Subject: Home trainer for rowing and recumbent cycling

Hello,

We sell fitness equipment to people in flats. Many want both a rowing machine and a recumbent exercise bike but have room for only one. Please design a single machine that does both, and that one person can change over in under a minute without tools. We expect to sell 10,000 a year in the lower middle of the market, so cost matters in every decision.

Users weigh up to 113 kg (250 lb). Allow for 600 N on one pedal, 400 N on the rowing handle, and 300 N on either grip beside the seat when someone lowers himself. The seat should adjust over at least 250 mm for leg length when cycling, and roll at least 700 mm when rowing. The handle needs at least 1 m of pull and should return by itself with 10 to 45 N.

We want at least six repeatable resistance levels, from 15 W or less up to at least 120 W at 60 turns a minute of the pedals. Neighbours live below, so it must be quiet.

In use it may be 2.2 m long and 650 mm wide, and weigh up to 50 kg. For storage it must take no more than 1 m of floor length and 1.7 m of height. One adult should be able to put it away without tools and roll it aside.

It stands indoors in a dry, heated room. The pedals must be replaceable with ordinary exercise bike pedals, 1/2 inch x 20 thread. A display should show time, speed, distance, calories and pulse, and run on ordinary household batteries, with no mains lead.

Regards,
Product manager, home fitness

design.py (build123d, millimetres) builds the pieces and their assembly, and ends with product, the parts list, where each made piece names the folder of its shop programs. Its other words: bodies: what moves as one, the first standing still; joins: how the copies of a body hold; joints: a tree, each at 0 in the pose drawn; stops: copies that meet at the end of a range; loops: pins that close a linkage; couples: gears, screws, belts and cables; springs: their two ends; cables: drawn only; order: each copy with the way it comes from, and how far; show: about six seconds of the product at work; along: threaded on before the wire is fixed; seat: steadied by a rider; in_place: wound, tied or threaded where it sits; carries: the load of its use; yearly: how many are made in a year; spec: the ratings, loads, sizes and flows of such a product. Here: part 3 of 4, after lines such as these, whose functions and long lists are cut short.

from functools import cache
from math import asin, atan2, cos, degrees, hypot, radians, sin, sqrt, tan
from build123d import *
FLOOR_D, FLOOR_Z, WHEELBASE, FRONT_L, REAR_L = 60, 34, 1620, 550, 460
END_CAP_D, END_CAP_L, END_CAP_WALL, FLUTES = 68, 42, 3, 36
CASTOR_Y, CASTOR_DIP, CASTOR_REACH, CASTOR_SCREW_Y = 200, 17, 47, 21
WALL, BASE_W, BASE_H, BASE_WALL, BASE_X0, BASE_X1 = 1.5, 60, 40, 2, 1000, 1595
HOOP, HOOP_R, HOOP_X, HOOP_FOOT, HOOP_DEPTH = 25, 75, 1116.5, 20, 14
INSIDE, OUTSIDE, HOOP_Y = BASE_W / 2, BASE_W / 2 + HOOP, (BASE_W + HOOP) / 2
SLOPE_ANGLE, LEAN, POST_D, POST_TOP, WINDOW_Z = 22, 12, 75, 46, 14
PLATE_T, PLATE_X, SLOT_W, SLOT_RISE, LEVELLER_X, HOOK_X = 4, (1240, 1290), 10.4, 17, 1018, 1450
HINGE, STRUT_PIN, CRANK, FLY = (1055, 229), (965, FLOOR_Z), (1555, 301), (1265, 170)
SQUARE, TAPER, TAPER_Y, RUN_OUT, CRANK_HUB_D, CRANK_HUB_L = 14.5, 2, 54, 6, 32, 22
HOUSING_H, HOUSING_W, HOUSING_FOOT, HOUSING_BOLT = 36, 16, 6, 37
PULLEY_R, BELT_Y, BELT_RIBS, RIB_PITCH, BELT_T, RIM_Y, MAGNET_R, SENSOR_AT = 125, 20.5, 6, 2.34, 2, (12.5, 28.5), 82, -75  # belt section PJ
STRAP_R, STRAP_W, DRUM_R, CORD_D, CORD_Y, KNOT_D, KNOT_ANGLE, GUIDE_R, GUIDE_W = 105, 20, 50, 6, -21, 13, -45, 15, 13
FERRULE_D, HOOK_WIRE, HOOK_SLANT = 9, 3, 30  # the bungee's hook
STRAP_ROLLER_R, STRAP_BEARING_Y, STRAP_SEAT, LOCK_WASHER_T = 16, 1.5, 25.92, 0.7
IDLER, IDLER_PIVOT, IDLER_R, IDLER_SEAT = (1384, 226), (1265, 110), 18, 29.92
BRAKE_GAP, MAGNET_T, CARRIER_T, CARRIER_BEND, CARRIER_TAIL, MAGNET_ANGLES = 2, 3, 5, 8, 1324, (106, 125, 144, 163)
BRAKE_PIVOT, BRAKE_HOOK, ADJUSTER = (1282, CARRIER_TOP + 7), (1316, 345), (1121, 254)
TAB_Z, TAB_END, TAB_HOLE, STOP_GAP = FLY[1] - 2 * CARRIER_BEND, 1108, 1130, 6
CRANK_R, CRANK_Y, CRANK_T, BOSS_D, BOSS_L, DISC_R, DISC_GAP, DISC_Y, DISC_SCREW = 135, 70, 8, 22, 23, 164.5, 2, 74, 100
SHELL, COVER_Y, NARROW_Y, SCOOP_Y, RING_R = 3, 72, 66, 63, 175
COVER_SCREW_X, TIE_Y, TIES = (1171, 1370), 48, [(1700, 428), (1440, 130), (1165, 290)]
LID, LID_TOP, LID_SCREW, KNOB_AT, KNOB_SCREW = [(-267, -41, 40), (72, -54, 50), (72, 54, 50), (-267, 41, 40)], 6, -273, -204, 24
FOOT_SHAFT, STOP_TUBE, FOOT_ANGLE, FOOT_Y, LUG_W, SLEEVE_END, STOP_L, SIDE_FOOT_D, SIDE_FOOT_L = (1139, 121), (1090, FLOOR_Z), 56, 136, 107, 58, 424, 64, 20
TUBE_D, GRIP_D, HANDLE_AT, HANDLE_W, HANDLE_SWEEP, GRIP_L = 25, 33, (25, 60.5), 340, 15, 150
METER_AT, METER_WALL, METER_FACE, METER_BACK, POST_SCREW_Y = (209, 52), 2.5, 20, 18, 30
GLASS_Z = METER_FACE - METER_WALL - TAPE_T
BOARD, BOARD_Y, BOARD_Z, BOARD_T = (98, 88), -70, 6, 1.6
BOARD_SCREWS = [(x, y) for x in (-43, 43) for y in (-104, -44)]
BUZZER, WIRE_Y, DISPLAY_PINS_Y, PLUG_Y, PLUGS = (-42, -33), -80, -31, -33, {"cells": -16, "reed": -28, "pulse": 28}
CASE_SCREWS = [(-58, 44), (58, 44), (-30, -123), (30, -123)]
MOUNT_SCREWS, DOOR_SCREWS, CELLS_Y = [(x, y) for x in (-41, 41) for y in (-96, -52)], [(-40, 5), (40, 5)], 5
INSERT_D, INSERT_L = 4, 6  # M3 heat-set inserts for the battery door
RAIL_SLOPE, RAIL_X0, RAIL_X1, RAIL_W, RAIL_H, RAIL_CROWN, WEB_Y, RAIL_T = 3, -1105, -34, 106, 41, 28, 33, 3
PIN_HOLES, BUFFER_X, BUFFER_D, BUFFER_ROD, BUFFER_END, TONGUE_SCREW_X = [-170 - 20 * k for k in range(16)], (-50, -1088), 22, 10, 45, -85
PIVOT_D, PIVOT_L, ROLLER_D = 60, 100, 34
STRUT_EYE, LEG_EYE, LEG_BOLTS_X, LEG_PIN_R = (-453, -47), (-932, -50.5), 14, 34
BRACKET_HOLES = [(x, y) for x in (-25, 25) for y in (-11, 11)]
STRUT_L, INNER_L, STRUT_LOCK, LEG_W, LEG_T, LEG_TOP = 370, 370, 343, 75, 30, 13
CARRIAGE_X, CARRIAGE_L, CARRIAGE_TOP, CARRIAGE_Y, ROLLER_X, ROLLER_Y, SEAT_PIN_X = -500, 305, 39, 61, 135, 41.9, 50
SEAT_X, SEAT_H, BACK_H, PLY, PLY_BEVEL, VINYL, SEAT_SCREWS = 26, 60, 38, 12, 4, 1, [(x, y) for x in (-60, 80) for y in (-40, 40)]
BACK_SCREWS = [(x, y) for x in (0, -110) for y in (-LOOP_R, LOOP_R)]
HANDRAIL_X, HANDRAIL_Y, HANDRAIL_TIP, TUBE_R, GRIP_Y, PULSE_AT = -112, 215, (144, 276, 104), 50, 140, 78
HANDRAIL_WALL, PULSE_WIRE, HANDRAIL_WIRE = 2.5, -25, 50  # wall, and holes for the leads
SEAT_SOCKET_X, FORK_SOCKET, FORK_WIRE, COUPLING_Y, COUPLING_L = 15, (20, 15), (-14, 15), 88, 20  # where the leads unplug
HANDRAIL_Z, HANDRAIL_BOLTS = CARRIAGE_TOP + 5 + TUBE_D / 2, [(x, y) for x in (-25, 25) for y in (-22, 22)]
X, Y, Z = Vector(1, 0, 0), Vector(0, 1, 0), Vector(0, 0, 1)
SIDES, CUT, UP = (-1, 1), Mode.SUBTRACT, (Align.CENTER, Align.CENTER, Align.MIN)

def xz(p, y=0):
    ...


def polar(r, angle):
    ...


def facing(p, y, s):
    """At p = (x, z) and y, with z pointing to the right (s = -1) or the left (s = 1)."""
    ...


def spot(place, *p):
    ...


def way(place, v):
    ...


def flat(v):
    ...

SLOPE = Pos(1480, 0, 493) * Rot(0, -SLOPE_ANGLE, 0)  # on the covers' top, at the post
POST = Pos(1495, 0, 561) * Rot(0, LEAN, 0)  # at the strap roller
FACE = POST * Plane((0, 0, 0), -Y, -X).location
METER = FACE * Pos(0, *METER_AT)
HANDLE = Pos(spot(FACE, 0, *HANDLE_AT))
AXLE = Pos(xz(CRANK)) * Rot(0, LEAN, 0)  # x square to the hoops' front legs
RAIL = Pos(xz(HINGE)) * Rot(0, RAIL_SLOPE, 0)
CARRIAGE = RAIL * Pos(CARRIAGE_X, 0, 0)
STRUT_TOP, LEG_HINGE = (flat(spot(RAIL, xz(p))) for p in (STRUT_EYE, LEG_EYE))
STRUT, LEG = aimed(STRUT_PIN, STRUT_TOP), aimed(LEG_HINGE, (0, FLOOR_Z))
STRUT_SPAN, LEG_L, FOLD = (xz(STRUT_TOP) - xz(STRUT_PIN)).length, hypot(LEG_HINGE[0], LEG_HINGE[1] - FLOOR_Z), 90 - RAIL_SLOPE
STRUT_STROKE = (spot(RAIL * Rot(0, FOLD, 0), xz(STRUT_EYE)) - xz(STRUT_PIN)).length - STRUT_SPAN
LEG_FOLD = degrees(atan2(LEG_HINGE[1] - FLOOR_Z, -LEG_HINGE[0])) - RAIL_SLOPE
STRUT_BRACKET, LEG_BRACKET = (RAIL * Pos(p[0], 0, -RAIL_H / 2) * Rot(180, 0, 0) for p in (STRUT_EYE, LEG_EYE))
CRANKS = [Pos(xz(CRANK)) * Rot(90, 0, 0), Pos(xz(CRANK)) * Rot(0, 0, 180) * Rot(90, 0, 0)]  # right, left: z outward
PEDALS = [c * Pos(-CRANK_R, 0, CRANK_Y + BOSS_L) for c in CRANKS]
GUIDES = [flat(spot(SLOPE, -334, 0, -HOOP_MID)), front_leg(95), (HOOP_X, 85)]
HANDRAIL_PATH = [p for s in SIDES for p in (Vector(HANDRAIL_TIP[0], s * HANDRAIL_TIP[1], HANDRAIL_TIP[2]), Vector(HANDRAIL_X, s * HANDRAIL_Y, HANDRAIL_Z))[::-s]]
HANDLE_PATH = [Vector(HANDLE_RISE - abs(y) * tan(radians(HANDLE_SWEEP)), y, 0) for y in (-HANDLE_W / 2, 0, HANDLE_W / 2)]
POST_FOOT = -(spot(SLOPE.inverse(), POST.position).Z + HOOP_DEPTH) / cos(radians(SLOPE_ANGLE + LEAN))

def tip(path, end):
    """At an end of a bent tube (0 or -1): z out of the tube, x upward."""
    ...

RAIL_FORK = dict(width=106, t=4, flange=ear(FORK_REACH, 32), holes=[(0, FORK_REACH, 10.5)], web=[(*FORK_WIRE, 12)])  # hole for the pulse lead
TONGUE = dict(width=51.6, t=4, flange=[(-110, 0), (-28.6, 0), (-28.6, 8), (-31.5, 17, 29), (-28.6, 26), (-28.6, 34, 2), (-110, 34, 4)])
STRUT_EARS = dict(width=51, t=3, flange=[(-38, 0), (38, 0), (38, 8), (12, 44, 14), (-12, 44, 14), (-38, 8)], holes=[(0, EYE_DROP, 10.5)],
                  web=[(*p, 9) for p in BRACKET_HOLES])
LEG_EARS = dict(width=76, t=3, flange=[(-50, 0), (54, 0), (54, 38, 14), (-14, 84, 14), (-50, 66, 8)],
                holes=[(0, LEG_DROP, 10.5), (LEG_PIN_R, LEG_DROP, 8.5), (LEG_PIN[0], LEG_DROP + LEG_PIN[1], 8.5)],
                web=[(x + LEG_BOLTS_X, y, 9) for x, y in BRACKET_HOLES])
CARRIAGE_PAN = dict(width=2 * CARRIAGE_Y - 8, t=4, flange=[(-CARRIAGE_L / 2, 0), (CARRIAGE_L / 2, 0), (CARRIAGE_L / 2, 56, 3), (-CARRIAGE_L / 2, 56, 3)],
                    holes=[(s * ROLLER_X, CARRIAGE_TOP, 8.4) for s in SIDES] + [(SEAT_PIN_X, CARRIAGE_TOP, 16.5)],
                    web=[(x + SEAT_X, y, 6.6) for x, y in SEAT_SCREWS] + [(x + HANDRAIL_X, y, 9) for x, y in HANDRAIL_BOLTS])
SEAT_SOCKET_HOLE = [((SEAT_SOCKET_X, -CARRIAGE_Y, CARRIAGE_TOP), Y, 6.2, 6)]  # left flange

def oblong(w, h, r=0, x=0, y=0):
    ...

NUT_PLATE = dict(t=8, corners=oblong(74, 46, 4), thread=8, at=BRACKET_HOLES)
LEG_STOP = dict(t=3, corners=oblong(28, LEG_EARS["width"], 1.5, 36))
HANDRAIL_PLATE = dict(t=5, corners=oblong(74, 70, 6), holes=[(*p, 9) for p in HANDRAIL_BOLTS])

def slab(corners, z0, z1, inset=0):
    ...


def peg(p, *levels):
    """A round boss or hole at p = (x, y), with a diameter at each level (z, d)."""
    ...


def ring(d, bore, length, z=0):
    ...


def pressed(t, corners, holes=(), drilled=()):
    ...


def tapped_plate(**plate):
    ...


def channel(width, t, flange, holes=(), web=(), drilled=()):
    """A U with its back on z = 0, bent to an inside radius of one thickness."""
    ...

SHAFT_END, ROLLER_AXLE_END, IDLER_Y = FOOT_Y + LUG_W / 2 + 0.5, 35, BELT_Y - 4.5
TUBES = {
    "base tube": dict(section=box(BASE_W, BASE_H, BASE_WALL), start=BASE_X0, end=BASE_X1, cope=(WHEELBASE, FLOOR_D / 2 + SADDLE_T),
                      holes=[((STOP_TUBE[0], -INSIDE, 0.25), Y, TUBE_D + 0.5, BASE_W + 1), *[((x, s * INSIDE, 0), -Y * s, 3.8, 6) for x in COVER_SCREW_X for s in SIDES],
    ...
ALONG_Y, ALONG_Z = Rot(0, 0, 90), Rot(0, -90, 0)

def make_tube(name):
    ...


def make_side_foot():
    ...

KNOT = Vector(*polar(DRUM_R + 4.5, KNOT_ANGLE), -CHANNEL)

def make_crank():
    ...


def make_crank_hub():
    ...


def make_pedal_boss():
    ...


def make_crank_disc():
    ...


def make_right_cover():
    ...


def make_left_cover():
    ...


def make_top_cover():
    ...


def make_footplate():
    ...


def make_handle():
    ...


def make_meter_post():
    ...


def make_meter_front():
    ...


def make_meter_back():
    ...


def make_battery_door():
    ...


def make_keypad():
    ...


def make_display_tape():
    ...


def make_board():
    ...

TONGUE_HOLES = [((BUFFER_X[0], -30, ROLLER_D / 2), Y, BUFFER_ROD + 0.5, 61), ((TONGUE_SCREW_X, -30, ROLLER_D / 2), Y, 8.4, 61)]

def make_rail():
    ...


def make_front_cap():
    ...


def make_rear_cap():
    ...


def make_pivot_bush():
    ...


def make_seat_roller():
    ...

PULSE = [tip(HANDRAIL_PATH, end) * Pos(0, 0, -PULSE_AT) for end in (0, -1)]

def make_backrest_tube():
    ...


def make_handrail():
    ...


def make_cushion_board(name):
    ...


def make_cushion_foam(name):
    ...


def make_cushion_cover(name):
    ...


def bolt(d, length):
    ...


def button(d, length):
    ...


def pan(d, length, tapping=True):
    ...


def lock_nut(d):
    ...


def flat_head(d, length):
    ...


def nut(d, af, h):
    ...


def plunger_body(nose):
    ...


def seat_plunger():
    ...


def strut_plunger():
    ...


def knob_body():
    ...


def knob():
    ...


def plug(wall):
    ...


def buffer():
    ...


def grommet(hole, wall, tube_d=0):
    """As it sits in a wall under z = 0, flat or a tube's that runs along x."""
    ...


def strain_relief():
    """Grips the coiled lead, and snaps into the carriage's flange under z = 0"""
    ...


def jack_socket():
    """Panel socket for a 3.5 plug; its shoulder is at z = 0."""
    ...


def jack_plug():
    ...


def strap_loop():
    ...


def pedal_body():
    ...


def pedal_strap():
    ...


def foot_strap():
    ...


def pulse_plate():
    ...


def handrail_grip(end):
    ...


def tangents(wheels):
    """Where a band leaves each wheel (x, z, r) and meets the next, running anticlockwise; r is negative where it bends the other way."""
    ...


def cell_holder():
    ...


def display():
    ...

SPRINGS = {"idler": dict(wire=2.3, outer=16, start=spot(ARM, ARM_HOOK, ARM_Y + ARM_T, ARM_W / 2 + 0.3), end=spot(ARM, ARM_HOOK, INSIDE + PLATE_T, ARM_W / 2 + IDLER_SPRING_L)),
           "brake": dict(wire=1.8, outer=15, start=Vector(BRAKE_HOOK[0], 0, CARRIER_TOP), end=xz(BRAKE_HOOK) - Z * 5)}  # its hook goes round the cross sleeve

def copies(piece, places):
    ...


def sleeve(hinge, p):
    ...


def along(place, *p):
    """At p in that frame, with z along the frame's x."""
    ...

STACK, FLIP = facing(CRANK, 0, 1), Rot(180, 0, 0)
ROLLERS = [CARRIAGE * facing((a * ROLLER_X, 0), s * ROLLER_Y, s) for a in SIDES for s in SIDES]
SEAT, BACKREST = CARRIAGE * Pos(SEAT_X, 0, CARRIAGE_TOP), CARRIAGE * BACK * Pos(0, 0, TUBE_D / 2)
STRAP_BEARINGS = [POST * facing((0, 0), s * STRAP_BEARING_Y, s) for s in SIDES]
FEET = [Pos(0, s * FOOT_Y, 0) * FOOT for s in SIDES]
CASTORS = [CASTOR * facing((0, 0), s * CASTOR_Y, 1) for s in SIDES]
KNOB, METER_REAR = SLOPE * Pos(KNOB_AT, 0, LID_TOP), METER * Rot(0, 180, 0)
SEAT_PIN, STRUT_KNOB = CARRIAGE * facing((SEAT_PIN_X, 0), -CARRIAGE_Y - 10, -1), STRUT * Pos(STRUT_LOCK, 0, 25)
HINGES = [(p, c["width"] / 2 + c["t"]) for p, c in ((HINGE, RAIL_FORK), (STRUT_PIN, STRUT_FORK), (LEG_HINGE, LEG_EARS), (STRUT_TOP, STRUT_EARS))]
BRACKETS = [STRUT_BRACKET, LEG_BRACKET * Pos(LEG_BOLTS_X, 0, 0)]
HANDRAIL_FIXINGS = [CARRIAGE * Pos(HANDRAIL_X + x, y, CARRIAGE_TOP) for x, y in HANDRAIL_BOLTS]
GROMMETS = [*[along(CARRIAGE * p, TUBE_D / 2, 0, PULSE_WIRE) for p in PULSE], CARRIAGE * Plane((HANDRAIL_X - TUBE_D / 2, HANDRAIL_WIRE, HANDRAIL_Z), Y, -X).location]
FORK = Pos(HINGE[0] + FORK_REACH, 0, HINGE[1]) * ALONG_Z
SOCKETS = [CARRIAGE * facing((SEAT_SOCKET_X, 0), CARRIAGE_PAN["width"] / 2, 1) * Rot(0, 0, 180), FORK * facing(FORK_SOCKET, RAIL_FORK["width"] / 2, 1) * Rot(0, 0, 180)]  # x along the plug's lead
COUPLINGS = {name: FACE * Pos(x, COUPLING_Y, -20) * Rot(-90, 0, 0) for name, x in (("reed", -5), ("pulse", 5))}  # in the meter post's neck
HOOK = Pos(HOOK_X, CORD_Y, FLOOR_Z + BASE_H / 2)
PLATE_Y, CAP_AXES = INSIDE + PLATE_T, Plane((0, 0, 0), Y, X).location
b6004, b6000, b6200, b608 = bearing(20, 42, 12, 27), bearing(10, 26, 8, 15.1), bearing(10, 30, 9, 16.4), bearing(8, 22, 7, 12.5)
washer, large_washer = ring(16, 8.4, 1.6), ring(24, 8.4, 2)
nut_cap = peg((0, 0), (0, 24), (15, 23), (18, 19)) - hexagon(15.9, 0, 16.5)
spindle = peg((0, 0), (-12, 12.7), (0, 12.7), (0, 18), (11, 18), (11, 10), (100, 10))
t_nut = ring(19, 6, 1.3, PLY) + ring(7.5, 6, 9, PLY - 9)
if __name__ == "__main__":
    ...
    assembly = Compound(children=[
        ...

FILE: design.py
        *copies(b6000[0], STRAP_BEARINGS),  # Strap bearing inner
        *copies(b6000[1], STRAP_BEARINGS),  # Strap bearing outer
        *copies(make_tube("axle spacer"), [b * Pos(0, 0, 8) * ALONG_Z for b in STRAP_BEARINGS]),  # Axle spacer
        POST * Pos(0, -STRAP_BEARING_Y, 0) * ALONG_Y * make_tube("bearing spacer"),  # Bearing spacer-1
        POST * ALONG_Y * make_tube("roller axle"),  # Roller axle-1
        *copies(ring(11, 6.4, LOCK_WASHER_T), [POST * facing((0, 0), s * POST_D / 2, s) for s in SIDES]),  # Lock washer
        *copies(button(6, 12), [POST * facing((0, 0), s * (POST_D / 2 + LOCK_WASHER_T), s) for s in SIDES]),  # Roller screw
        SLOPE * make_top_cover(),  # Top cover-1
        *copies(pan(4.2, 13), [SLOPE * Pos(LID_SCREW, s * HOOP_Y, 2.5 - HOOP_DEPTH) for s in SIDES]),  # Top screw
        KNOB * knob_body(),  # Knob body-1
        KNOB * knob(),  # Load knob-1
        *copies(pan(3.5, 9.5), [KNOB * Pos(s * KNOB_SCREW, 0, -2.5) * FLIP for s in SIDES]),  # Knob screw
        facing((0, 0), 0, -1) * make_right_cover(),  # Right cover-1
        facing((0, 0), 0, -1) * make_left_cover(),  # Left cover-1

        *copies(pan(4.8, 13), [facing((x, FLOOR_Z), s * (INSIDE + SHELL), s) for s in SIDES for x in COVER_SCREW_X]),  # Cover screw
        *copies(pan(4.2, 16), [facing(p, SHELL - TIE_Y, 1) for p in TIES]),  # Tie screw
        *copies(make_crank(), [c * Pos(0, 0, CRANK_Y) for c in CRANKS]),  # Crank
        *copies(make_crank_hub(), [c * Pos(0, 0, CRANK_Y + CRANK_T - CRANK_HUB_L) for c in CRANKS]),  # Crank hub

        PEDALS[0] * Pos(0, 0, -BOSS_L) * make_pedal_boss(),  # Pedal boss-1
        PEDALS[1] * Pos(0, 0, -BOSS_L) * make_pedal_boss(),  # Left pedal boss-1
        *copies(ring(23, 8.4, 4), [c * Pos(0, 0, CRANK_Y + CRANK_T) for c in CRANKS]),  # Crank washer
        *copies(bolt(8, 20), [c * Pos(0, 0, CRANK_Y + CRANK_T + 4) for c in CRANKS]),  # Crank bolt
        *copies(make_crank_disc(), [c * Pos(0, 0, DISC_Y) for c in CRANKS]),  # Crank disc

        *copies(ring(12, 6.4, 1.6), [c * Pos(s * DISC_SCREW, 0, DISC_Y + 7) for c in CRANKS for s in SIDES]),  # Disc washer
        *copies(button(6, 12), [c * Pos(s * DISC_SCREW, 0, DISC_Y + 8.6) for c in CRANKS for s in SIDES]),  # Disc screw
        PEDALS[0] * spindle,  # Pedal spindle-1
        PEDALS[1] * spindle,  # Left pedal spindle-1
        *copies(pedal_body(), PEDALS),  # Pedal
        *copies(pedal_strap(), PEDALS),  # Pedal strap
        Pos(xz(STOP_TUBE)) * ALONG_Y * make_tube("stop tube"),  # Stop tube-1
        Pos(xz(FOOT_SHAFT)) * ALONG_Y * make_tube("foot shaft"),  # Foot shaft-1
        *copies(make_tube("foot spacer"), [facing(FOOT_SHAFT, s * SLEEVE_END, s) * ALONG_Z for s in SIDES]),  # Foot spacer
        *copies(make_footplate(), FEET),  # Footplate
        *copies(foot_strap(), FEET),  # Foot strap
        *copies(large_washer, [facing(FOOT_SHAFT, s * SHAFT_END, s) for s in SIDES]),  # Foot washer
        *copies(button(8, 16), [facing(FOOT_SHAFT, s * (SHAFT_END + 2), s) for s in SIDES]),  # Foot screw
        *copies(make_side_foot(), [facing(STOP_TUBE, s * (STOP_L / 2 + END_CAP_WALL - SIDE_FOOT_L), s) for s in SIDES]),  # Side foot
        *copies(plug(WALL), [HANDLE * tip(HANDLE_PATH, e) for e in (0, -1)]),  # Tube plug
        *copies(plug(HANDRAIL_WALL), [CARRIAGE * tip(HANDRAIL_PATH, e) for e in (0, -1)]),  # Handrail plug
        HANDLE * make_handle(),  # Handle-1
        *copies(make_tube("handle grip"), [along(HANDLE * tip(HANDLE_PATH, e), 0, 0, 0) for e in (0, -1)]),  # Handle grip
        HANDLE * Pos(-TUBE_R, 0, 0) * strap_loop(),  # Strap loop-1
        FACE * make_meter_post(),  # Meter post-1
        FACE * Pos(0, POST_SCREW_Y, -40.9) * FLIP * pan(4.8, 9.5),  # Post screw-1
        METER * make_meter_front(),  # Meter front-1
        METER_REAR * make_meter_back(),  # Meter back-1
        METER * make_keypad(),  # Keypad-1
        METER * Pos(0, 0, GLASS_Z) * make_display_tape(),  # Display tape-1
        METER * display(),  # Display-1
        METER * Pos(0, 0, BOARD_Z) * make_board(),  # Board-1
        *copies(pan(2.9, 9.5), [METER * Pos(*p, BOARD_Z) * FLIP for p in BOARD_SCREWS]),  # Board screw
        *copies(pan(2.9, 13), [METER_REAR * Pos(*p, METER_WALL) for p in CASE_SCREWS]),  # Case screw
        METER_REAR * Pos(0, CELLS_Y, 2.5) * cell_holder(),  # Cell holder-1
        *copies(peg((0, 0), (0, 14.3), (49.1, 14.3), (49.1, 5.1), (50.3, 5.1)), [METER_REAR * Pos(-s * 25.15, CELLS_Y + s * 7.6, 10.8) * Rot(0, 90 * s, 0) for s in SIDES]),  # Cell
        *copies(ring(INSERT_D, 3, INSERT_L, -INSERT_L), [METER_REAR * Pos(*p, METER_BACK) for p in DOOR_SCREWS]),  # Door insert
        METER_REAR * Pos(0, 0, METER_BACK) * make_battery_door(),  # Battery door-1
        *copies(pan(3, 8, False), [METER_REAR * Pos(*p, METER_BACK + 2) for p in DOOR_SCREWS]),  # Door screw
        *copies(pan(4.2, 13), [METER_REAR * Pos(*p, METER_AT[1] + SHELL) for p in MOUNT_SCREWS]),  # Meter screw
        RAIL * make_rail(),  # Rail-1
        RAIL * ALONG_Y * make_tube("pivot tube"),  # Pivot tube-1
        RAIL * Pos(0, 0, -ROLLER_D / 2) * channel(**TONGUE, drilled=TONGUE_HOLES),  # Tongue-1
        *copies(make_pivot_bush(), [facing(HINGE, s * PIVOT_L / 2, s) for s in SIDES]),  # Pivot bush
        *copies(flat_head(8, 16), [RAIL * facing((TONGUE_SCREW_X, 0), s * WEB_Y, s) for s in SIDES]),  # Tongue screw
        *copies(nut(8, 14, 6.5), [*[RAIL * facing((TONGUE_SCREW_X, 0), s * TONGUE["width"] / 2, -s) for s in SIDES], *[p * Pos(0, 0, -CARRIAGE_PAN["t"]) * FLIP for p in HANDRAIL_FIXINGS]]),  # Weld nut
        RAIL * Pos(RAIL_X1, 0, 0) * CAP_AXES * make_front_cap(),  # Front cap-1
        RAIL * Pos(RAIL_X0, 0, 0) * Rot(0, 0, 180) * CAP_AXES * make_rear_cap(),  # Rear cap-1
        *copies(make_tube("buffer rod"), [RAIL * Pos(x, 0, 0) * ALONG_Y for x in BUFFER_X]),  # Buffer rod
        *copies(buffer(), [RAIL * facing((x, 0), s * WEB_Y, s) for x in BUFFER_X for s in SIDES]),  # Buffer
        *copies(pan(6, 10, False), [RAIL * facing((x, 0), s * BUFFER_END, s) for x in BUFFER_X for s in SIDES]),  # Buffer screw
        STRUT_BRACKET * channel(**STRUT_EARS),  # Strut bracket-1
        LEG_BRACKET * channel(**LEG_EARS),  # Leg bracket-1
        LEG * Pos(0, 0, -LEG_T / 2 - LEG_STOP["t"]) * pressed(**LEG_STOP),  # Leg stop-1
        *copies(tapped_plate(**NUT_PLATE), [b * Pos(0, 0, (ROLLER_D - RAIL_H) / 2 - NUT_PLATE["t"]) for b in BRACKETS]),  # Nut plate
        *copies(bolt(8, 16), [b * Pos(*p, 3) for b in BRACKETS for p in BRACKET_HOLES]),  # Bracket bolt
        sleeve("rail", HINGE),  # Rail sleeve-1
        sleeve("strut foot", STRUT_PIN),  # Strut foot sleeve-1
        sleeve("leg", LEG_HINGE),  # Leg sleeve-1
        sleeve("strut top", STRUT_TOP),  # Strut top sleeve-1
        facing(*HINGES[0], 1) * bolt(10, 130),  # Rail bolt-1
        facing(*HINGES[1], 1) * bolt(10, 85),  # Strut foot bolt-1
        facing(*HINGES[2], 1) * bolt(10, 95),  # Leg bolt-1
        facing(*HINGES[3], 1) * bolt(10, 75),  # Strut top bolt-1
        *copies(lock_nut(10), [facing(p, -y, -1) for p, y in HINGES]),  # Hinge nut
        *copies(nut_cap, [facing(p, s * y, s) for p, y in HINGES[:3] for s in SIDES]),  # Nut cap
        STRUT * make_tube("outer strut"),  # Outer strut-1
        STRUT * make_tube("inner strut"),  # Inner strut-1
        STRUT * make_tube("strut bush"),  # Strut bush-1
        *copies(nut(16, 24, 10), [p * Pos(0, 0, -10) for p in (STRUT_KNOB, SEAT_PIN)]),  # Plunger nut
        STRUT_KNOB * plunger_body(14),  # Release body-1
        STRUT_KNOB * strut_plunger(),  # Release knob-1
        LEG * make_tube("leg tube"),  # Leg tube-1
        Pos(0, 0, FLOOR_Z) * ALONG_Y * make_tube("rear stabiliser"),  # Rear stabiliser-1
        LEG * facing((LEG_PIN_R, 0), -HINGES[2][1], -1) * peg((0, 0), (-92, 6), (-90, 8), (0, 8), (0, 14), (6, 14), (9, 22), (28, 22), (30, 18)),  # Pull pin-1
        CARRIAGE * Pos(0, 0, CARRIAGE_TOP) * FLIP * channel(**CARRIAGE_PAN, drilled=SEAT_SOCKET_HOLE),  # Carriage-1
        CARRIAGE * make_backrest_tube(),  # Backrest tube-1
        SEAT_PIN * plunger_body(34),  # Spring pin body-1
        SEAT_PIN * seat_plunger(),  # Spring pin-1
        *copies(make_seat_roller(), ROLLERS),  # Seat roller
        *copies(b608[0], ROLLERS),  # Roller bearing inner
        *copies(b608[1], ROLLERS),  # Roller bearing outer
        *copies(make_tube("roller spacer"), [r * Pos(0, 0, 7) * ALONG_Z for r in ROLLERS]),  # Roller spacer
        *copies(washer, [r * Pos(0, 0, 7 + TUBES["roller spacer"]["end"]) for r in ROLLERS]),  # Roller washer
        *copies(button(8, 30), [r * FLIP for r in ROLLERS]),  # Roller bolt
        *copies(lock_nut(8), [r * Pos(0, 0, CARRIAGE_Y - ROLLER_Y) for r in ROLLERS]),  # Roller nut
        CARRIAGE * make_handrail(),  # Handrail-1
        CARRIAGE * Pos(HANDRAIL_X, 0, CARRIAGE_TOP) * pressed(**HANDRAIL_PLATE),  # Handrail plate-1
        *copies(button(8, 16), [p * Pos(0, 0, HANDRAIL_PLATE["t"]) for p in HANDRAIL_FIXINGS]),  # Handrail screw
        CARRIAGE * handrail_grip(0),  # Right grip-1
        CARRIAGE * handrail_grip(-1),  # Left grip-1
        *copies(grommet(7, HANDRAIL_WALL, TUBE_D), GROMMETS),  # Grommet
        FORK * Pos(*FORK_WIRE) * FLIP * grommet(12, RAIL_FORK["t"]),  # Fork grommet-1
        CARRIAGE * facing((SEAT_PIN_X, 0), CARRIAGE_Y, 1) * strain_relief(),  # Strain relief-1
        *copies(jack_socket(), SOCKETS),  # Pulse socket
        *copies(nut(6, 10, 3), [p * Pos(0, 0, 4) for p in SOCKETS]),  # Socket nut
        *copies(jack_plug(), SOCKETS),  # Pulse plug
        *copies(slab(oblong(8, 6, 1), 0, COUPLING_L), COUPLINGS.values()),  # Lead coupling
        *copies(pulse_plate(), [CARRIAGE * p for p in PULSE]),  # Pulse plate
        *copies(pan(2.9, 9.5), [along(CARRIAGE * p, TUBE_D / 2 - HANDRAIL_WALL - 0.4, 0, 0) * FLIP for p in PULSE]),  # Pulse screw
        SEAT * make_cushion_board("seat"),  # Seat board-1
        SEAT * make_cushion_foam("seat"),  # Seat foam-1
        SEAT * make_cushion_cover("seat"),  # Seat cover-1
        BACKREST * make_cushion_board("back"),  # Back board-1
        BACKREST * make_cushion_foam("back"),  # Back foam-1
        BACKREST * make_cushion_cover("back"),  # Back cover-1
        *copies(t_nut, [c * Pos(*p) for c, ps in ((SEAT, SEAT_SCREWS), (BACKREST, BACK_SCREWS)) for p in ps]),  # Tee nut
        *copies(pan(6, 16, False), [SEAT * Pos(*p, -4) * FLIP for p in SEAT_SCREWS]),  # Seat screw
        *copies(pan(6, 35, False), [BACKREST * Pos(*p, -TUBE_D) * FLIP for p in BACK_SCREWS]),  # Back screw
    ])


def n(name, *numbers):
    return [f"{name}-{k}" for k in numbers]


def one(*names):
    return [f"{name}-1" for name in names]


def every(name, count):
    return n(name, *range(1, count + 1))


def joined(kind, *pairs):
    """Each pair is two copies, one copy and a list, or two lists."""
    joins = []
    for first, second in pairs:
        second = [second] if isinstance(second, str) else second
        joins += [[a, b, kind] for a, b in zip([first] * len(second) if isinstance(first, str) else first, second)]
    return joins


def put(what, out=Z, travel=60, **more):
    return {"put": [what] if isinstance(what, str) else what, "from": out, "travel": travel, **more}


def paired(name, travel=60, first=1):
    """The right copy from the right, then the left one from the left."""
    return [put(f"{name}-{first + k}", Y * s, travel) for k, s in enumerate(SIDES)]


def group(name, *steps):
    return {"group": name, "steps": list(steps)}


def joint(name, on, at, axis=Y, kind="hinge", **more):
    return {"name": name, "type": kind, "on": on, "moves": name, "at": at, "axis": axis, **more}


def made(material, finish, *names):
    return {name: {"folder": name.lower().replace(" ", "_"), "material": material, "finish": finish} for name in names}


def unit(what, material, finish, *names, **more):
    return {name: {"bought": what, "material": material, "finish": finish, **more} for name in names}


def thread(male, d, pitch, z0, z1, **hand):
    return [{"male": male, "d": d, "pitch": pitch, "from": [0, 0, z0], "to": [0, 0, z1], **hand}]


def lead(d, finish, *runs):
    """A cable through runs of points, each given in a frame on one body."""
    bodies, points = zip(*[(body, spot(place, p)) for body, place, *ps in runs for p in ps])
    return {"d": d, "finish": finish, "through": [[b, p, (points[min(k + 1, len(points) - 1)] - points[max(k - 1, 0)]).normalized()] for k, (b, p) in enumerate(zip(bodies, points))]}


def to_plug(name, s=0):
    """The last run of a lead: over the board's edge into a pin of its plug."""
    return "frame", METER, (PLUGS[name] + s, PLUG_Y + 12, BOARD_Z + 4), (PLUGS[name] + s, PLUG_Y, BOARD_Z + BOARD_T + 1)


def up_post(name, s):
    """The last run of a lead from the frame: up the post to its coupling."""
    return ("frame", FACE, (2 * s - 15, POST_FOOT - 25, -26), (2 * s - 12, 20, -27)), ("frame", COUPLINGS[name], (s, 0, -15), (s, 0, 1))


def pigtail(name, s):
    """The meter's own lead: from the coupling through the pedestal and behind the board."""
    x = PLUGS[name]
    return lead(1.2, BLACK, ("frame", COUPLINGS[name], (s, 0, COUPLING_L - 1), (s, 0, COUPLING_L + 6)), ("frame", FACE, (x / 10 + s, METER_AT[0] + WIRE_Y, -4)),
                ("frame", METER, (x / 10 + s, WIRE_Y, -38), (x / 2 + s, -60, -6), (x + s, PLUG_Y + 6, 2.5)), to_plug(name, s))


def pulse_lead(k, s):
    """From a plate through the handrail to the plug on the carriage."""
    return lead(1.5, "black rubber", ("seat", CARRIAGE * PULSE[k], (GRIP_D / 2, 0, PULSE_WIRE), (5, 0, PULSE_WIRE), *[(0, 0, z) for z in (PULSE_WIRE - 10, -65, -110, -150)]),
                ("seat", CARRIAGE, *[(HANDRAIL_X, y, HANDRAIL_Z) for y in (s * (HANDRAIL_Y - 40), s * 130, s * 85, HANDRAIL_WIRE + 10 * s)], (HANDRAIL_X - 16, HANDRAIL_WIRE + s, HANDRAIL_Z),
                 (HANDRAIL_X - 14, 92 + s, 30), (HANDRAIL_X + 30, 92 + s, 0)), ("seat", SOCKETS[0], (30, s, 14), (15, s, 14)))

def band(wheels, y):
    """A cord that starts on the strap wheel and runs round the others."""
    ends = []
    for (x, z, r), (a, b) in zip(wheels, tangents(wheels)):
        out = xz(tuple(b - a)).normalized()
        if ends:
            apex = (ends[-1][1] - out).normalized()
            ends.append((xz((x, z), y) + apex * abs(r), (apex.cross(Y) * r).normalized()))
        ends += [(xz(tuple(p), y), out) for p in (a, b)]
    return [["frame" if k else "strap wheel", *end] for k, end in enumerate(ends)]


PEDAL_PAIR, COIL = "pair of exercise bike pedals 1/2 x 20, right and left hand, with straps", "pulse lead set: coiled lead 200 to 1100 long, angled 3.5 plugs, panel sockets"
STEEL, FRAME, BLACK, GREY = "mild steel S235", "dark grey paint", "black plastic", "light grey plastic"
RAIL_FORE, RAIL_UP, POST_UP, TO_RIDER, LEG_OUT = way(RAIL, X), way(RAIL, Z), way(POST, Z), way(FACE, Z), way(AXLE, X)

ROLL = BUFFER_D / 2 + ROLLER_D / 2 + ROLLER_X
SEAT_TRAVEL, STROKE, BRAKE_LIFT, KNOB_TURN, PIN_PULL = [BUFFER_X[1] + ROLL - CARRIAGE_X, BUFFER_X[0] - ROLL - CARRIAGE_X], 1100, 8, 280, 9
CORD_R = GUIDE_R + CORD_D / 2
BUNGEE = [(*CRANK, DRUM_R + CORD_D / 2), (*GUIDES[0], CORD_R), (*GUIDES[1], -CORD_R), (*GUIDES[2], CORD_R), (*flat(spot(HOOK, -11, 0, FERRULE_D / 2)), 0)]
STRAP = [(*CRANK, -STRAP_R - 3), (*flat(POST.position), STRAP_ROLLER_R + 2.5), (*flat(HANDLE.position), 0)]
SHEATH = [("frame", KNOB, (0, 0, -30), (-20, 0, -58)), ("frame", Pos(xz(ADJUSTER)), (90, 0, 66), (20, 0, 58), (0, 0, 34), (0, 0, 18))]
SEAT_SIDE = ["Carriage-1", "Backrest tube-1", "Plunger nut-2", "Spring pin body-1", *one("Handrail", "Handrail plate", "Right grip", "Left grip", "Pulse socket", "Socket nut", "Pulse plug", "Strain relief"), *every("Handrail plug", 2), *n("Weld nut", 3, 4, 5, 6), *every("Grommet", 3),
             *[f"{c} {p}-1" for c in ("Seat", "Back") for p in ("board", "foam", "cover")], *every("Tee nut", 8), *every("Pulse plate", 2), *every("Pulse screw", 2),
             *[c for name in ("Roller bearing inner", "Roller spacer", "Roller washer", "Roller bolt", "Roller nut", "Handrail screw", "Seat screw", "Back screw") for c in every(name, 4)]]

product = {
    "name": "Folding rower and recumbent bike",
    "yearly": 10000,
    "pieces": {
        **made(STEEL, FRAME, "Base tube", "Hoop", "Side plate", "Post", "Saddle", "Rail fork", "Strut fork", "Foot sleeve", "Front stabiliser", "Rear stabiliser", "Stop tube", "Handle",
               "Pivot tube", "Tongue", "Strut bracket", "Leg bracket", "Leg stop", "Outer strut", "Inner strut", "Leg tube", "Carriage", "Backrest tube", "Handrail plate",
               "Foot block", "Brake stop", "Cable bracket"),
        **made("structural steel S355", FRAME, "Handrail"),
        **made(STEEL, "zinc steel", "Flywheel collar", "Idler arm", "Arm hub", "Idler spacer", "Magnet carrier", "Carrier pivot", "Guide bush", "Roller axle", "Nut plate",
               "Cross sleeve", "Bearing spacer", "Axle spacer", "Roller spacer", "Foot spacer"),
        **made("structural steel S355", "zinc steel", "Crank", "Crank hub", "Pedal boss", "Left pedal boss", "Arm sleeve", "Hoop sleeve", "Rail sleeve", "Strut foot sleeve", "Leg sleeve", "Strut top sleeve"),
        **made("steel C45", "blackened steel", "Crank axle", "Hub", "Strap sleeve", "Flywheel axle"),
        **made("steel C45", "zinc steel", "Foot shaft", "Buffer rod"),
        **made("cast iron", "black paint", "Flywheel"),
        **made("aluminium 6063-T6", "aluminium", "Rail", "Brake ring"),
        **made("aluminium A380", "aluminium", "Bearing housing"),
        **made("PA6-GF30", BLACK, "Pulley", "Strap wheel"),
        **made("PA6", BLACK, "Guide wheel", "Pivot bush", "Strut bush"),
        **made("acetal (POM)", BLACK, "Seat roller"),
        **made("PBT-GF30", BLACK, "Strap roller", "Idler wheel"),  # it grows little when warm or damp, so the bearings stay tight
        **made("ABS", GREY, "Right cover", "Left cover", "Meter front"),
        **made("ABS", "dark grey plastic", "Top cover", "Crank disc", "Meter post", "Meter back", "Battery door"),
        **made("PP-GF30", BLACK, "Footplate"),
        **made("PP", BLACK, "Front cap", "Rear cap"),
        **made("TPE", BLACK, "End cap", "Side foot"),
        **made("silicone", "dark grey rubber", "Keypad"),
        **made("FR4", "green plastic", "Board"),
        **made("plywood", "black paint", "Seat board", "Back board"),
        **made("foam", "black rubber", "Seat foam", "Back foam", "Handle grip", "Display tape"),
        **made("fabric", BLACK, "Seat cover", "Back cover"),  # vinyl-coated
        **made("spring steel", "steel", "Idler spring", "Brake spring"),
        **{name: {"bought": what} for what, names in {  # screws in tapped holes and weld nuts carry a locking patch
            "ISO4017 M6x80": ["Cross bolt", "Carrier bolt"], "ISO4017 M6x16": ["Stop screw"], "ISO4017 M8x16": ["Bracket bolt"], "ISO4017 M8x20": ["Crank bolt"], "ISO4017 M8x35": ["Arm bolt"], "ISO4017 M8x45": ["Housing bolt"],
            "ISO4017 M10x40": ["Idler bolt"], "ISO4017 M10x75": ["Strut top bolt"], "ISO4017 M10x85": ["Strut foot bolt"],
            "ISO4017 M10x95": ["Leg bolt"], "ISO4017 M10x130": ["Rail bolt"], "ISO7380 M6x12": ["Roller screw", "Disc screw"],
            "ISO7380 M8x16": ["Foot screw", "Handrail screw"], "ISO7380 M8x30": ["Roller bolt"], "ISO7380 M8x55": ["Guide bolt"], "ISO7380 M8x75": ["Stabiliser bolt"],
            "ISO7045 M5x10": ["Pulley screw", "Wheel screw"], "ISO7045 M6x10": ["Buffer screw"], "ISO7045 M6x16": ["Seat screw"], "ISO7045 M6x35": ["Back screw"], "ISO7040 M6": ["Cross nut", "Carrier nut"],
            "ISO7040 M8": ["Stabiliser nut", "Housing nut", "Arm nut", "Guide nut", "Roller nut"], "ISO7040 M10": ["Idler nut", "Hinge nut"],
            "ISO7045 M3x8": ["Door screw"], "INSERT M3x6": ["Door insert"], "ISO4035 M6": ["Stop nut"], "ISO4035 M6x0.5": ["Socket nut"],
            "ISO7089 M6": ["Disc washer"], "ISO7089 M8": ["Arm washer", "Guide washer", "Roller washer"], "TAPPING 2.9x9.5": ["Board screw", "Pulse screw"], "TAPPING 2.9x13": ["Case screw"],
            "TAPPING 3.5x9.5": ["Knob screw"], "TAPPING 3.5x16": ["Sensor screw"], "TAPPING 4.2x13": ["Top screw", "Meter screw"], "TAPPING 4.2x16": ["Tie screw"],
            "TAPPING 4.8x13": ["Castor screw", "Cover screw"], "TAPPING 4.8x9.5": ["Post screw"],
            "BEARING 6004": ["Axle bearing inner", "Axle bearing outer"], "BEARING 6000": ["Flywheel bearing inner", "Flywheel bearing outer", "Strap bearing inner", "Strap bearing outer"],
            "BEARING 6200": ["Idler inner", "Idler outer"], "BEARING 608": ["Roller bearing inner", "Roller bearing outer"], "MAGNET 10x3": ["Sensor magnet"], "CELL AA": ["Cell"],
        }.items() for name in names},
        **unit("one-way bearing CSK 25, 25 x 52 x 15", "steel", "steel", "Pedal clutch inner", "Pedal clutch outer"),  # both rings are pressed in with retaining compound
        **unit("one-way bearing CSK 30, 30 x 62 x 16", "steel", "steel", "Strap clutch inner", "Strap clutch outer"),
        **unit("circlip DIN 471 20 x 1.2", "spring steel", "blackened steel", "Circlip"),
        **unit("large washer ISO 7093 M8", "steel", "zinc steel", "Foot washer", "Housing washer"),
        **unit("hardened washer DIN 6340 M8, 23 x 4", "steel", "blackened steel", "Crank washer"),
        **unit("toothed lock washer DIN 6797 M6", "spring steel", "zinc steel", "Lock washer"),  # drawn pressed flat, without its teeth
        **unit("curved washer M8 for 60 tube", "steel", "zinc steel", "Curved washer"),
        **unit("grommet for 7 hole, 2.5 wall", "rubber", "black rubber", "Grommet"),
        **unit("grommet for 12 hole, 4 wall", "rubber", "black rubber", "Fork grommet"),
        **unit("strain relief grommet for a 3 lead, 16.5 hole, 4 wall", "rubber", "black rubber", "Strain relief"),
        **unit("weld nut DIN 929 M8", STEEL, FRAME, "Weld nut", threads=thread(False, 8, 1.25, 0, 6.5)),
        **unit("weld nut M16 x 1.5", STEEL, FRAME, "Plunger nut", threads=thread(False, 16, 1.5, 0, 10)),
        **unit("four-prong T-nut M6", "steel", "zinc steel", "Tee nut", threads=thread(False, 6, 1, PLY - 9, PLY + 1.3)),
        **unit("flange nut DIN 6923 M10 x 1.25", "steel", "zinc steel", "Flywheel nut", threads=thread(False, 10, 1.25, 0, 10)),
        **unit("flat-head socket screw M8 x 16, head 15 x 2", "steel", "blackened steel", "Tongue screw", threads=thread(True, 8, 1.25, 0, -16)),
        **unit("fluted levelling foot 55, M8 steel stud", "steel", BLACK, "Levelling foot", grams=50, threads=thread(True, 8, 1.25, 9, 39)),
        **unit("rubber stop 22 x 18 for a 10 rod", "rubber", "black rubber", "Buffer"),
        **unit("transport wheel 26 for 60 tube", "PA6", BLACK, "Castor bracket", "Castor wheel"),
        **unit("ribbed plug for 25 tube", "HDPE", BLACK, "Tube plug", "Handrail plug"),
        **unit("nut cap M10", "HDPE", BLACK, "Nut cap"),
        **unit("ribbed belt 6 PJ 1168", "rubber", "black rubber", "Belt"),  # only its back is drawn, not the ribs in the grooves
        **unit("shock cord 6, knotted end", "rubber", "black rubber", "Bungee knot"),
        **unit("crimp-on wire hook for shock cord 6", "steel", "zinc steel", "Bungee hook"),
        **unit("polyester webbing 20", "fabric", BLACK, "Wound strap"),
        **unit("polyester webbing 20, sewn loop", "fabric", BLACK, "Strap loop"),
        **unit("hook-and-loop strap 50", "fabric", "dark grey plastic", "Foot strap"),
        **unit("foam grip tube 25 x 33", "foam", "black rubber", "Right grip", "Left grip"),
        **unit("neodymium arc magnet N35SH 32 x 22 x 3", "neodymium", "nickel", "Brake magnet", grams=16),  # poles alternate: about 7 to 150 W at 60 rpm; they pull the iron with 52 N at most; with the spring, 45 N in the cable
        **unit("cable adjuster M6 with lock nut", "steel", "zinc steel", "Cable adjuster", threads=thread(True, 6, 1, 0, -12)),
        **unit("8-level tension knob with detent and cable", "ABS", BLACK, "Knob body", "Load knob", grams=60),
        **unit(PEDAL_PAIR, "steel", "zinc steel", "Pedal spindle", threads=thread(True, 12.7, 1.27, 0, -12)),
        **unit(PEDAL_PAIR, "steel", "zinc steel", "Left pedal spindle", threads=thread(True, 12.7, 1.27, 0, -12, left=True)),
        **unit(PEDAL_PAIR, "PP", BLACK, "Pedal", grams=200),
        **unit(PEDAL_PAIR, "rubber", "dark grey plastic", "Pedal strap"),
        **unit("spring plunger M16 x 1.5 x 14 with T handle", "steel", "zinc steel", "Release body", threads=thread(True, 16, 1.5, 0, -14)),
        **unit("spring plunger M16 x 1.5 x 14 with T handle", "steel", BLACK, "Release knob", grams=40),
        **unit("spring plunger M16 x 1.5 x 34 with rest position", "steel", "zinc steel", "Spring pin body", threads=thread(True, 16, 1.5, 0, -34)),
        **unit("spring plunger M16 x 1.5 x 34 with rest position", "steel", BLACK, "Spring pin", grams=50),
        **unit("ball detent pin 8 x 90", "steel", "zinc steel", "Pull pin", grams=50),
        **unit("reed sensor with lead", "ABS", BLACK, "Reed sensor"),
        **unit("hand pulse plate with lead", "ABS", "chrome", "Pulse plate"),
        **unit(COIL, "ABS", BLACK, "Pulse socket", threads=thread(True, 6, 0.5, 0, 7.5)),
        **unit(COIL, "PVC", BLACK, "Pulse plug"),
        **unit("in-line plug and socket, 2 poles", "PA6", BLACK, "Lead coupling"),
        **unit("segment display module 3 V, I2C", "glass", "#9fae9a plastic", "Display"),
        **unit("holder for 2 AA cells with leads", "ABS", BLACK, "Cell holder"),  # it links the cells in series, for 3 V; its contacts aren't drawn
    },
    "bodies": {
        "frame": ["Base tube-1"],
        "crank": [*one("Crank axle", "Pedal clutch inner", "Pedal boss", "Left pedal boss", "Pedal spindle", "Left pedal spindle"), *every("Axle bearing inner", 4),
                  *[c for name in ("Circlip", "Crank", "Crank hub", "Crank washer", "Crank bolt", "Crank disc") for c in every(name, 2)], *every("Disc washer", 4), *every("Disc screw", 4)],
        "pulley": [*one("Hub", "Pulley", "Pedal clutch outer", "Strap clutch outer", "Sensor magnet"), "Axle bearing outer-4", *every("Pulley screw", 6)],
        "strap wheel": [*one("Strap sleeve", "Strap wheel", "Strap clutch inner", "Wound strap", "Bungee knot"), "Axle bearing outer-3", *every("Wheel screw", 6)],
        "flywheel": [*one("Flywheel", "Brake ring"), *every("Flywheel bearing outer", 2)],
        "idler arm": one("Idler arm", "Arm hub", "Idler inner", "Idler spacer", "Idler bolt", "Idler nut"),
        "idler": one("Idler wheel", "Idler outer"),
        "brake": [*one("Magnet carrier", "Carrier pivot", "Stop screw", "Stop nut"), *every("Brake magnet", 4)],
        "knob": ["Load knob-1"],
        "handle": ["Handle-1", "Strap loop-1", *every("Handle grip", 2), *every("Tube plug", 2)],
        "strap roller": ["Strap roller-1", *every("Strap bearing outer", 2)],
        **{f"guide {k}": n("Guide wheel", k) for k in (1, 2, 3)},
        **{f"castor {k}": n("Castor wheel", k) for k in (1, 2)},
        **{f"pedal {k}": n("Pedal", k) + n("Pedal strap", k) for k in (1, 2)},
        **{f"footplate {k}": n("Footplate", k) + n("Foot strap", k) for k in (1, 2)},
        "rail": [*one("Rail", "Pivot tube", "Tongue", "Front cap", "Rear cap", "Strut bracket", "Leg bracket", "Leg stop", "Leg bolt", "Strut top bolt", "Leg sleeve", "Strut top sleeve"), *every("Buffer", 4), *every("Buffer screw", 4),
                 *[c for name in ("Pivot bush", "Tongue screw", "Buffer rod", "Nut plate", "Weld nut") for c in every(name, 2)], *every("Bracket bolt", 8), *n("Hinge nut", 3, 4), *n("Nut cap", 5, 6)],
        "outer strut": one("Outer strut", "Strut bush", "Plunger nut", "Release body"),
        "inner strut": ["Inner strut-1"],
        "release knob": ["Release knob-1"],
        "leg": [*one("Leg tube", "Rear stabiliser"), *n("End cap", 3, 4)],
        "pull pin": ["Pull pin-1"],
        "seat": SEAT_SIDE,
        "spring pin": ["Spring pin-1"],
        **{f"roller {k}": n("Seat roller", k) + n("Roller bearing outer", k) for k in (1, 2, 3, 4)},
    },
    "joins": [
        *joined("weld", ("Base tube-1", [*every("Hoop", 2), *every("Side plate", 2), *one("Saddle", "Strut fork", "Stop tube", "Foot block")]), (every("Hoop", 2), every("Side plate", 2)),  # MIG
                *[(c, every("Hoop", 2)) for c in one("Post", "Rail fork", "Foot sleeve", "Brake stop", "Cable bracket")], (every("Crank", 2), one("Pedal boss", "Left pedal boss")), (every("Crank", 2), every("Crank hub", 2)),
                one("Magnet carrier", "Carrier pivot"), one("Idler arm", "Arm hub"),
                one("Pivot tube", "Tongue"), one("Leg bracket", "Leg stop"), one("Leg tube", "Rear stabiliser"), one("Carriage", "Backrest tube"), one("Handrail", "Handrail plate"),
                (one("Outer strut", "Carriage"), every("Plunger nut", 2)), (one("Tongue") * 2 + one("Carriage") * 4, every("Weld nut", 6))),
        *joined("press", (one("Front stabiliser") * 2 + one("Rear stabiliser") * 2, every("End cap", 4)), ("Crank axle-1", ["Pedal clutch inner-1", *every("Axle bearing inner", 4)]),
                ("Hub-1", [*one("Pedal clutch outer", "Strap clutch outer"), "Axle bearing outer-4"]), one("Idler wheel", "Idler outer"), ("Strap sleeve-1", ["Strap clutch inner-1", "Axle bearing outer-3"]),
                (every("Bearing housing", 2), every("Axle bearing outer", 2)), ("Flywheel-1", every("Flywheel bearing outer", 2)),
                ("Stop tube-1", every("Side foot", 2)), ("Handle-1", every("Tube plug", 2)), ("Handle-1", every("Handle grip", 2)), ("Handrail-1", one("Right grip", "Left grip") + every("Handrail plug", 2)),
                ("Strap roller-1", every("Strap bearing outer", 2)), (every("Seat roller", 4), every("Roller bearing outer", 4)), ("Meter back-1", every("Door insert", 2)),
                (["Hinge nut-1", "Rail bolt-1", "Hinge nut-2", "Strut foot bolt-1", "Hinge nut-3", "Leg bolt-1"], every("Nut cap", 6)),
                (one("Seat board") * 4 + one("Back board") * 4, every("Tee nut", 8))),  # T-nuts hold by prongs and plugs by ribs, which aren't drawn
        # Ring and magnets are bonded with epoxy for 150 C; the ring's is cured at that heat before the bearings go in, so that the ring cools into a shrink fit
        *joined("glue", one("Flywheel", "Brake ring"), ("Magnet carrier-1", every("Brake magnet", 4)), one("Pulley", "Sensor magnet"), ("Display tape-1", one("Meter front", "Display")), one("Meter back", "Cell holder"),
                *[(f"{c} board-1", one(f"{c} foam", f"{c} cover")) for c in ("Seat", "Back")]),  # the covers are turned under and stapled
        *joined("snap", ("Crank axle-1", every("Circlip", 2))),
        *joined("tie", one("Wound strap", "Strap wheel")),  # anchored in the drum's slot, then wound on
        *joined("tie", (every("Foot strap", 2), every("Footplate", 2))),  # threaded through the slots and closed by hook and loop
        *joined("tie", one("Strap loop", "Handle")),
        *joined("press", (every("Pulse socket", 2), every("Pulse plug", 2))),  # pushed in by hand, and gripped by contact springs that aren't drawn
        *joined("solder", one("Board", "Display")),
    ],
    "joints": [
        joint("crank", "frame", xz(CRANK)), joint("pulley", "frame", xz(CRANK)), joint("strap wheel", "frame", xz(CRANK)), joint("flywheel", "frame", xz(FLY)),
        joint("idler arm", "frame", xz(IDLER_PIVOT), range=[0, 5]), joint("idler", "idler arm", xz(IDLER)),  # the belt, not a stop, ends the arm's swing
        joint("brake", "frame", xz(BRAKE_PIVOT), range=[0, BRAKE_LIFT]),
        joint("knob", "frame", KNOB.position, way(KNOB, Z), range=[0, KNOB_TURN], holds_by=one("Knob body", "Load knob")),
        joint("handle", "frame", HANDLE.position, -X, "slide", range=[0, STROKE], after={"spring pin": PIN_PULL, "seat": SEAT_TRAVEL[0]}),  # it hangs free on its strap
        joint("strap roller", "frame", POST.position),
        *[joint(f"guide {k + 1}", "frame", xz(p)) for k, p in enumerate(GUIDES)],
        *[joint(f"castor {k + 1}", "frame", spot(c, CASTOR_REACH, 0, 0)) for k, c in enumerate(CASTORS)],
        *[joint(f"pedal {k + 1}", "crank", p.position, holds_by="hand") for k, p in enumerate(PEDALS)],
        *[joint(f"footplate {k + 1}", "frame", p.position, range=[0, 160], holds_by="hand") for k, p in enumerate(FEET)],
        joint("rail", "frame", xz(HINGE), range=[0, FOLD], after={"release knob": PIN_PULL}, holds_by=one("Release knob", "Inner strut")),
        joint("outer strut", "frame", xz(STRUT_PIN)),
        joint("inner strut", "outer strut", xz(STRUT_TOP), way(STRUT, X), "slide", range=[0, STRUT_STROKE]),
        joint("release knob", "outer strut", STRUT_KNOB.position, way(STRUT, Z), "slide", range=[0, PIN_PULL], holds_by=one("Release body", "Release knob")),
        joint("pull pin", "rail", spot(LEG, LEG_PIN_R, 0, 0), -Y, "slide", range=[0, 100], loose=True),
        joint("leg", "rail", xz(LEG_HINGE), -Y, range=[0, LEG_FOLD], after={"release knob": PIN_PULL, "rail": 20}, holds_by=one("Pull pin", "Leg tube")),
        joint("seat", "rail", CARRIAGE.position, RAIL_FORE, "slide", range=SEAT_TRAVEL, after={"spring pin": PIN_PULL}, holds_by=one("Spring pin", "Rail")),
        joint("spring pin", "seat", SEAT_PIN.position, -Y, "slide", range=[0, PIN_PULL], holds_by=one("Spring pin body", "Spring pin")),
        *[joint(f"roller {k + 1}", "seat", r.position) for k, r in enumerate(ROLLERS)],
    ],
    "stops": [
        {"joint": "seat", "at": SEAT_TRAVEL[0], "between": ["Seat roller-1", "Buffer-3"]}, {"joint": "seat", "at": SEAT_TRAVEL[1], "between": ["Seat roller-3", "Buffer-1"]},
        {"joint": "leg", "at": 0, "between": one("Leg tube", "Leg stop")}, {"joint": "leg", "at": LEG_FOLD, "between": one("Rear stabiliser", "Rail")},
        {"joint": "brake", "at": 0, "between": one("Stop screw", "Brake stop")}, {"joint": "handle", "at": 0, "between": one("Handle", "Meter post")},
        *[{"joint": f"footplate {k}", "at": 0, "between": [f"Footplate-{k}", "Stop tube-1"]} for k in (1, 2)],
    ],
    "loops": [{"between": ["inner strut", "rail"], "at": xz(STRUT_TOP), "axis": Y}],
    "couples": [
        {"follows": "flywheel", "drive": "pulley", "between": one("Flywheel", "Pulley"), "belt": "Belt-1"},
        {"follows": "strap wheel", "drive": "handle", "ratio": degrees(1 / (STRAP_R + 3)), "cable": True},
        {"follows": "brake", "drive": "knob", "ratio": BRAKE_LIFT / KNOB_TURN, "cable": True},
    ],
    "springs": [{"copy": "Idler spring-1", "from": ["idler arm", SPRINGS["idler"]["start"]], "to": ["frame", SPRINGS["idler"]["end"]]},
                {"copy": "Brake spring-1", "from": ["brake", SPRINGS["brake"]["start"]], "to": ["frame", SPRINGS["brake"]["end"]]}],  # both pull, the idler's with 140 N; their hooks aren't drawn

    "cables": [
        {"d": 5, "finish": "black rubber", "through": [*band(STRAP, 0)[:4], ["handle", HANDLE.position + X * TUBE_D / 2, -X]]},
        {"d": CORD_D, "finish": "black rubber", "through": [["strap wheel", spot(STACK, KNOT), -Y], *band(BUNGEE, CORD_Y)]},  # bungee, hooked in the base tube: 45 to 75 N, which is 22 to 37 N at the handle
        *[lead(1.2, colour, ("frame", METER, (s, CELLS_Y - 12, -2.5), (s, CELLS_Y - 12, 3)), to_plug("cells", s)) for s, colour in ((1, "red plastic"), (-1, BLACK))],
        *[lead(1.2, BLACK, ("frame", AXLE, (HOUSING_H - 4, HOOP_Y + 6, SENSOR_AT + s), *[(HOUSING_H - 4 + s, 59, z) for z in (SENSOR_AT + 10, SENSOR_AT + 30, 100)], (0, 45, 140 + s)), *up_post("reed", s)) for s in SIDES],
        *[pulse_lead(k, s) for k, s in enumerate(SIDES)],
        lead(3, "black rubber", ("seat", SOCKETS[0], (0, 0, -10), (-15, 0, -14)), ("seat", CARRIAGE, *[(SEAT_PIN_X, y, 0) for y in (50, 56, 66, 74)], (SEAT_PIN_X + 30, 80, -4)),
             ("frame", Pos(xz(HINGE)), (-20, 78, -28), (20, 72, -22)), ("frame", SOCKETS[1], (30, 0, 14), (15, 0, 14))),  # the coiled lead, which stays taut over the seat's travel; drawn without its coils
        *[lead(1.2, BLACK, ("frame", SOCKETS[1], (s, 0, -10), (s, 0, -18)), ("frame", FORK, (FORK_WIRE[0] + 8, FORK_WIRE[1] + s, 11), (FORK_WIRE[0], FORK_WIRE[1] + s, 2), (FORK_WIRE[0], FORK_WIRE[1] + s, -8)),
               ("frame", Pos(xz(HINGE)), (85, 22 + s, 8), (115, 56 + s, 30)), ("frame", SLOPE, (-290, 59, s - 36), (-90, 59, s - 36), (-40, 45, s - 46)), *up_post("pulse", s)) for s in SIDES],
        *[pigtail(name, s) for name in COUPLINGS for s in SIDES],
        lead(5, BLACK, *SHEATH),
        lead(1.5, "steel", ("knob", KNOB, (0, 0, 9)), *SHEATH, ("frame", Pos(xz(ADJUSTER)), (0, 0, -12)), ("brake", Pos(TAB_HOLE, 0, TAB_Z), (0, 0, 0))),  # the knob winds in 22 mm
    ],

    "order": [
        put("Base tube-1"), put("Foot block-1", -X), put("Saddle-1", X), put("Strut fork-1", -X), *paired("Hoop"), *paired("Side plate"), put("Brake stop-1", -X), put("Cable bracket-1", -X), put("Foot sleeve-1", Y, 130), put("Stop tube-1", Y, 260),
        put("Rail fork-1", -X), put("Post-1", POST_UP), put("Levelling foot-1", -Z), put("Fork grommet-1", -X),
        put("Pulse socket-2", -Y, 20), put("Socket nut-2", Y), put("Arm bolt-1", -Y, 40),
        group("flywheel", put("Flywheel-1"), put("Brake ring-1", Y), put(["Flywheel bearing inner-2", "Flywheel bearing outer-2"], Y), put("Flywheel axle-1", -Y, 100),
              put(one("Flywheel bearing inner", "Flywheel bearing outer"), -Y), *paired("Flywheel collar")),
        {"put": ["@flywheel"], "path": [Z * SLOT_RISE, X * 150, Y * -200]},
        group("stack",  # each ring is pressed by a tool that bears on it, up to a shoulder; sleeve and housings take their bearings first, on the anvil
              group("strap side", put("Strap sleeve-1"), put(["Axle bearing inner-3", "Axle bearing outer-3"], -Y), put(one("Strap clutch inner", "Strap clutch outer"), Y)),
              *[group(f"housing {k}", put(f"Bearing housing-{k}"), put([f"Axle bearing inner-{k}", f"Axle bearing outer-{k}"], -Y * s)) for k, s in enumerate(SIDES, 1)],
              put("Hub-1"), put(one("Pedal clutch inner", "Pedal clutch outer"), Y), put("Crank axle-1", -Y, 170), put(["Axle bearing inner-4", "Axle bearing outer-4"], -Y, 100),
              put("@strap side", -Y, 100), put("Strap wheel-1", -Y, 100), put(every("Wheel screw", 6), -Y), put("Bungee knot-1", Y),
              put("Pulley-1", Y), put(every("Pulley screw", 6), Y), put("Sensor magnet-1", Y), *paired("Circlip"), put("@housing 1", -Y), put("@housing 2", Y)),
        {"put": ["@stack"], "path": [[-96, 0, -11], [0, -200, 0]]},
        {"put": ["Belt-1"], "in_place": "threaded"}, *paired("Flywheel nut"),  # the belt goes on while axle and flywheel are loose
        *[{"put": n("Housing bolt", k, k + 1), "path": [LEG_OUT * -50, Y * 60 * s]} for k, s in ((1, -1), (3, 1))], *[put(every(c, 4), LEG_OUT, 30) for c in ("Hoop sleeve", "Housing washer", "Housing nut")],
        put("Reed sensor-1", Y), put("Sensor screw-1", -LEG_OUT, 20),
        group("idler", group("arm", put("Idler arm-1"), put("Arm hub-1", Y)),
              put("Idler wheel-1"), put(one("Idler inner", "Idler outer"), -Y), put("Idler bolt-1", -Y), put("Idler spacer-1", Y), put("@arm", Y), put("Idler nut-1", Y)),
        put("Arm sleeve-1", Y), put("@idler", Y), put("Arm washer-1", Y), put("Arm nut-1", Y), put("Idler spring-1", Y),
        group("carrier", put("Magnet carrier-1"), put("Carrier pivot-1"), *[put(f"Brake magnet-{k + 1}", xz(polar(-1, a)), 20) for k, a in enumerate(MAGNET_ANGLES)],
              put("Stop nut-1"), put("Stop screw-1"), put("Cross sleeve-2", Y, 70)),
        {"put": ["@carrier"], "path": [Z * 81, X * 26, Z * 250]}, put("Carrier bolt-1", Y, 100), put("Carrier nut-1", -Y), put("Cable adjuster-1"),
        put("Cross sleeve-1", X, 40), put("Cross bolt-1", Y, 100), put("Cross nut-1", -Y), put("Brake spring-1", -X, 30),
        *[step for k, out in ((1, Z), (2, X), (3, -X)) for step in (group(f"guide {k}", put(f"Guide bush-{k}"), put(f"Guide wheel-{k}", Y)), put(f"@guide {k}", out, 130))],
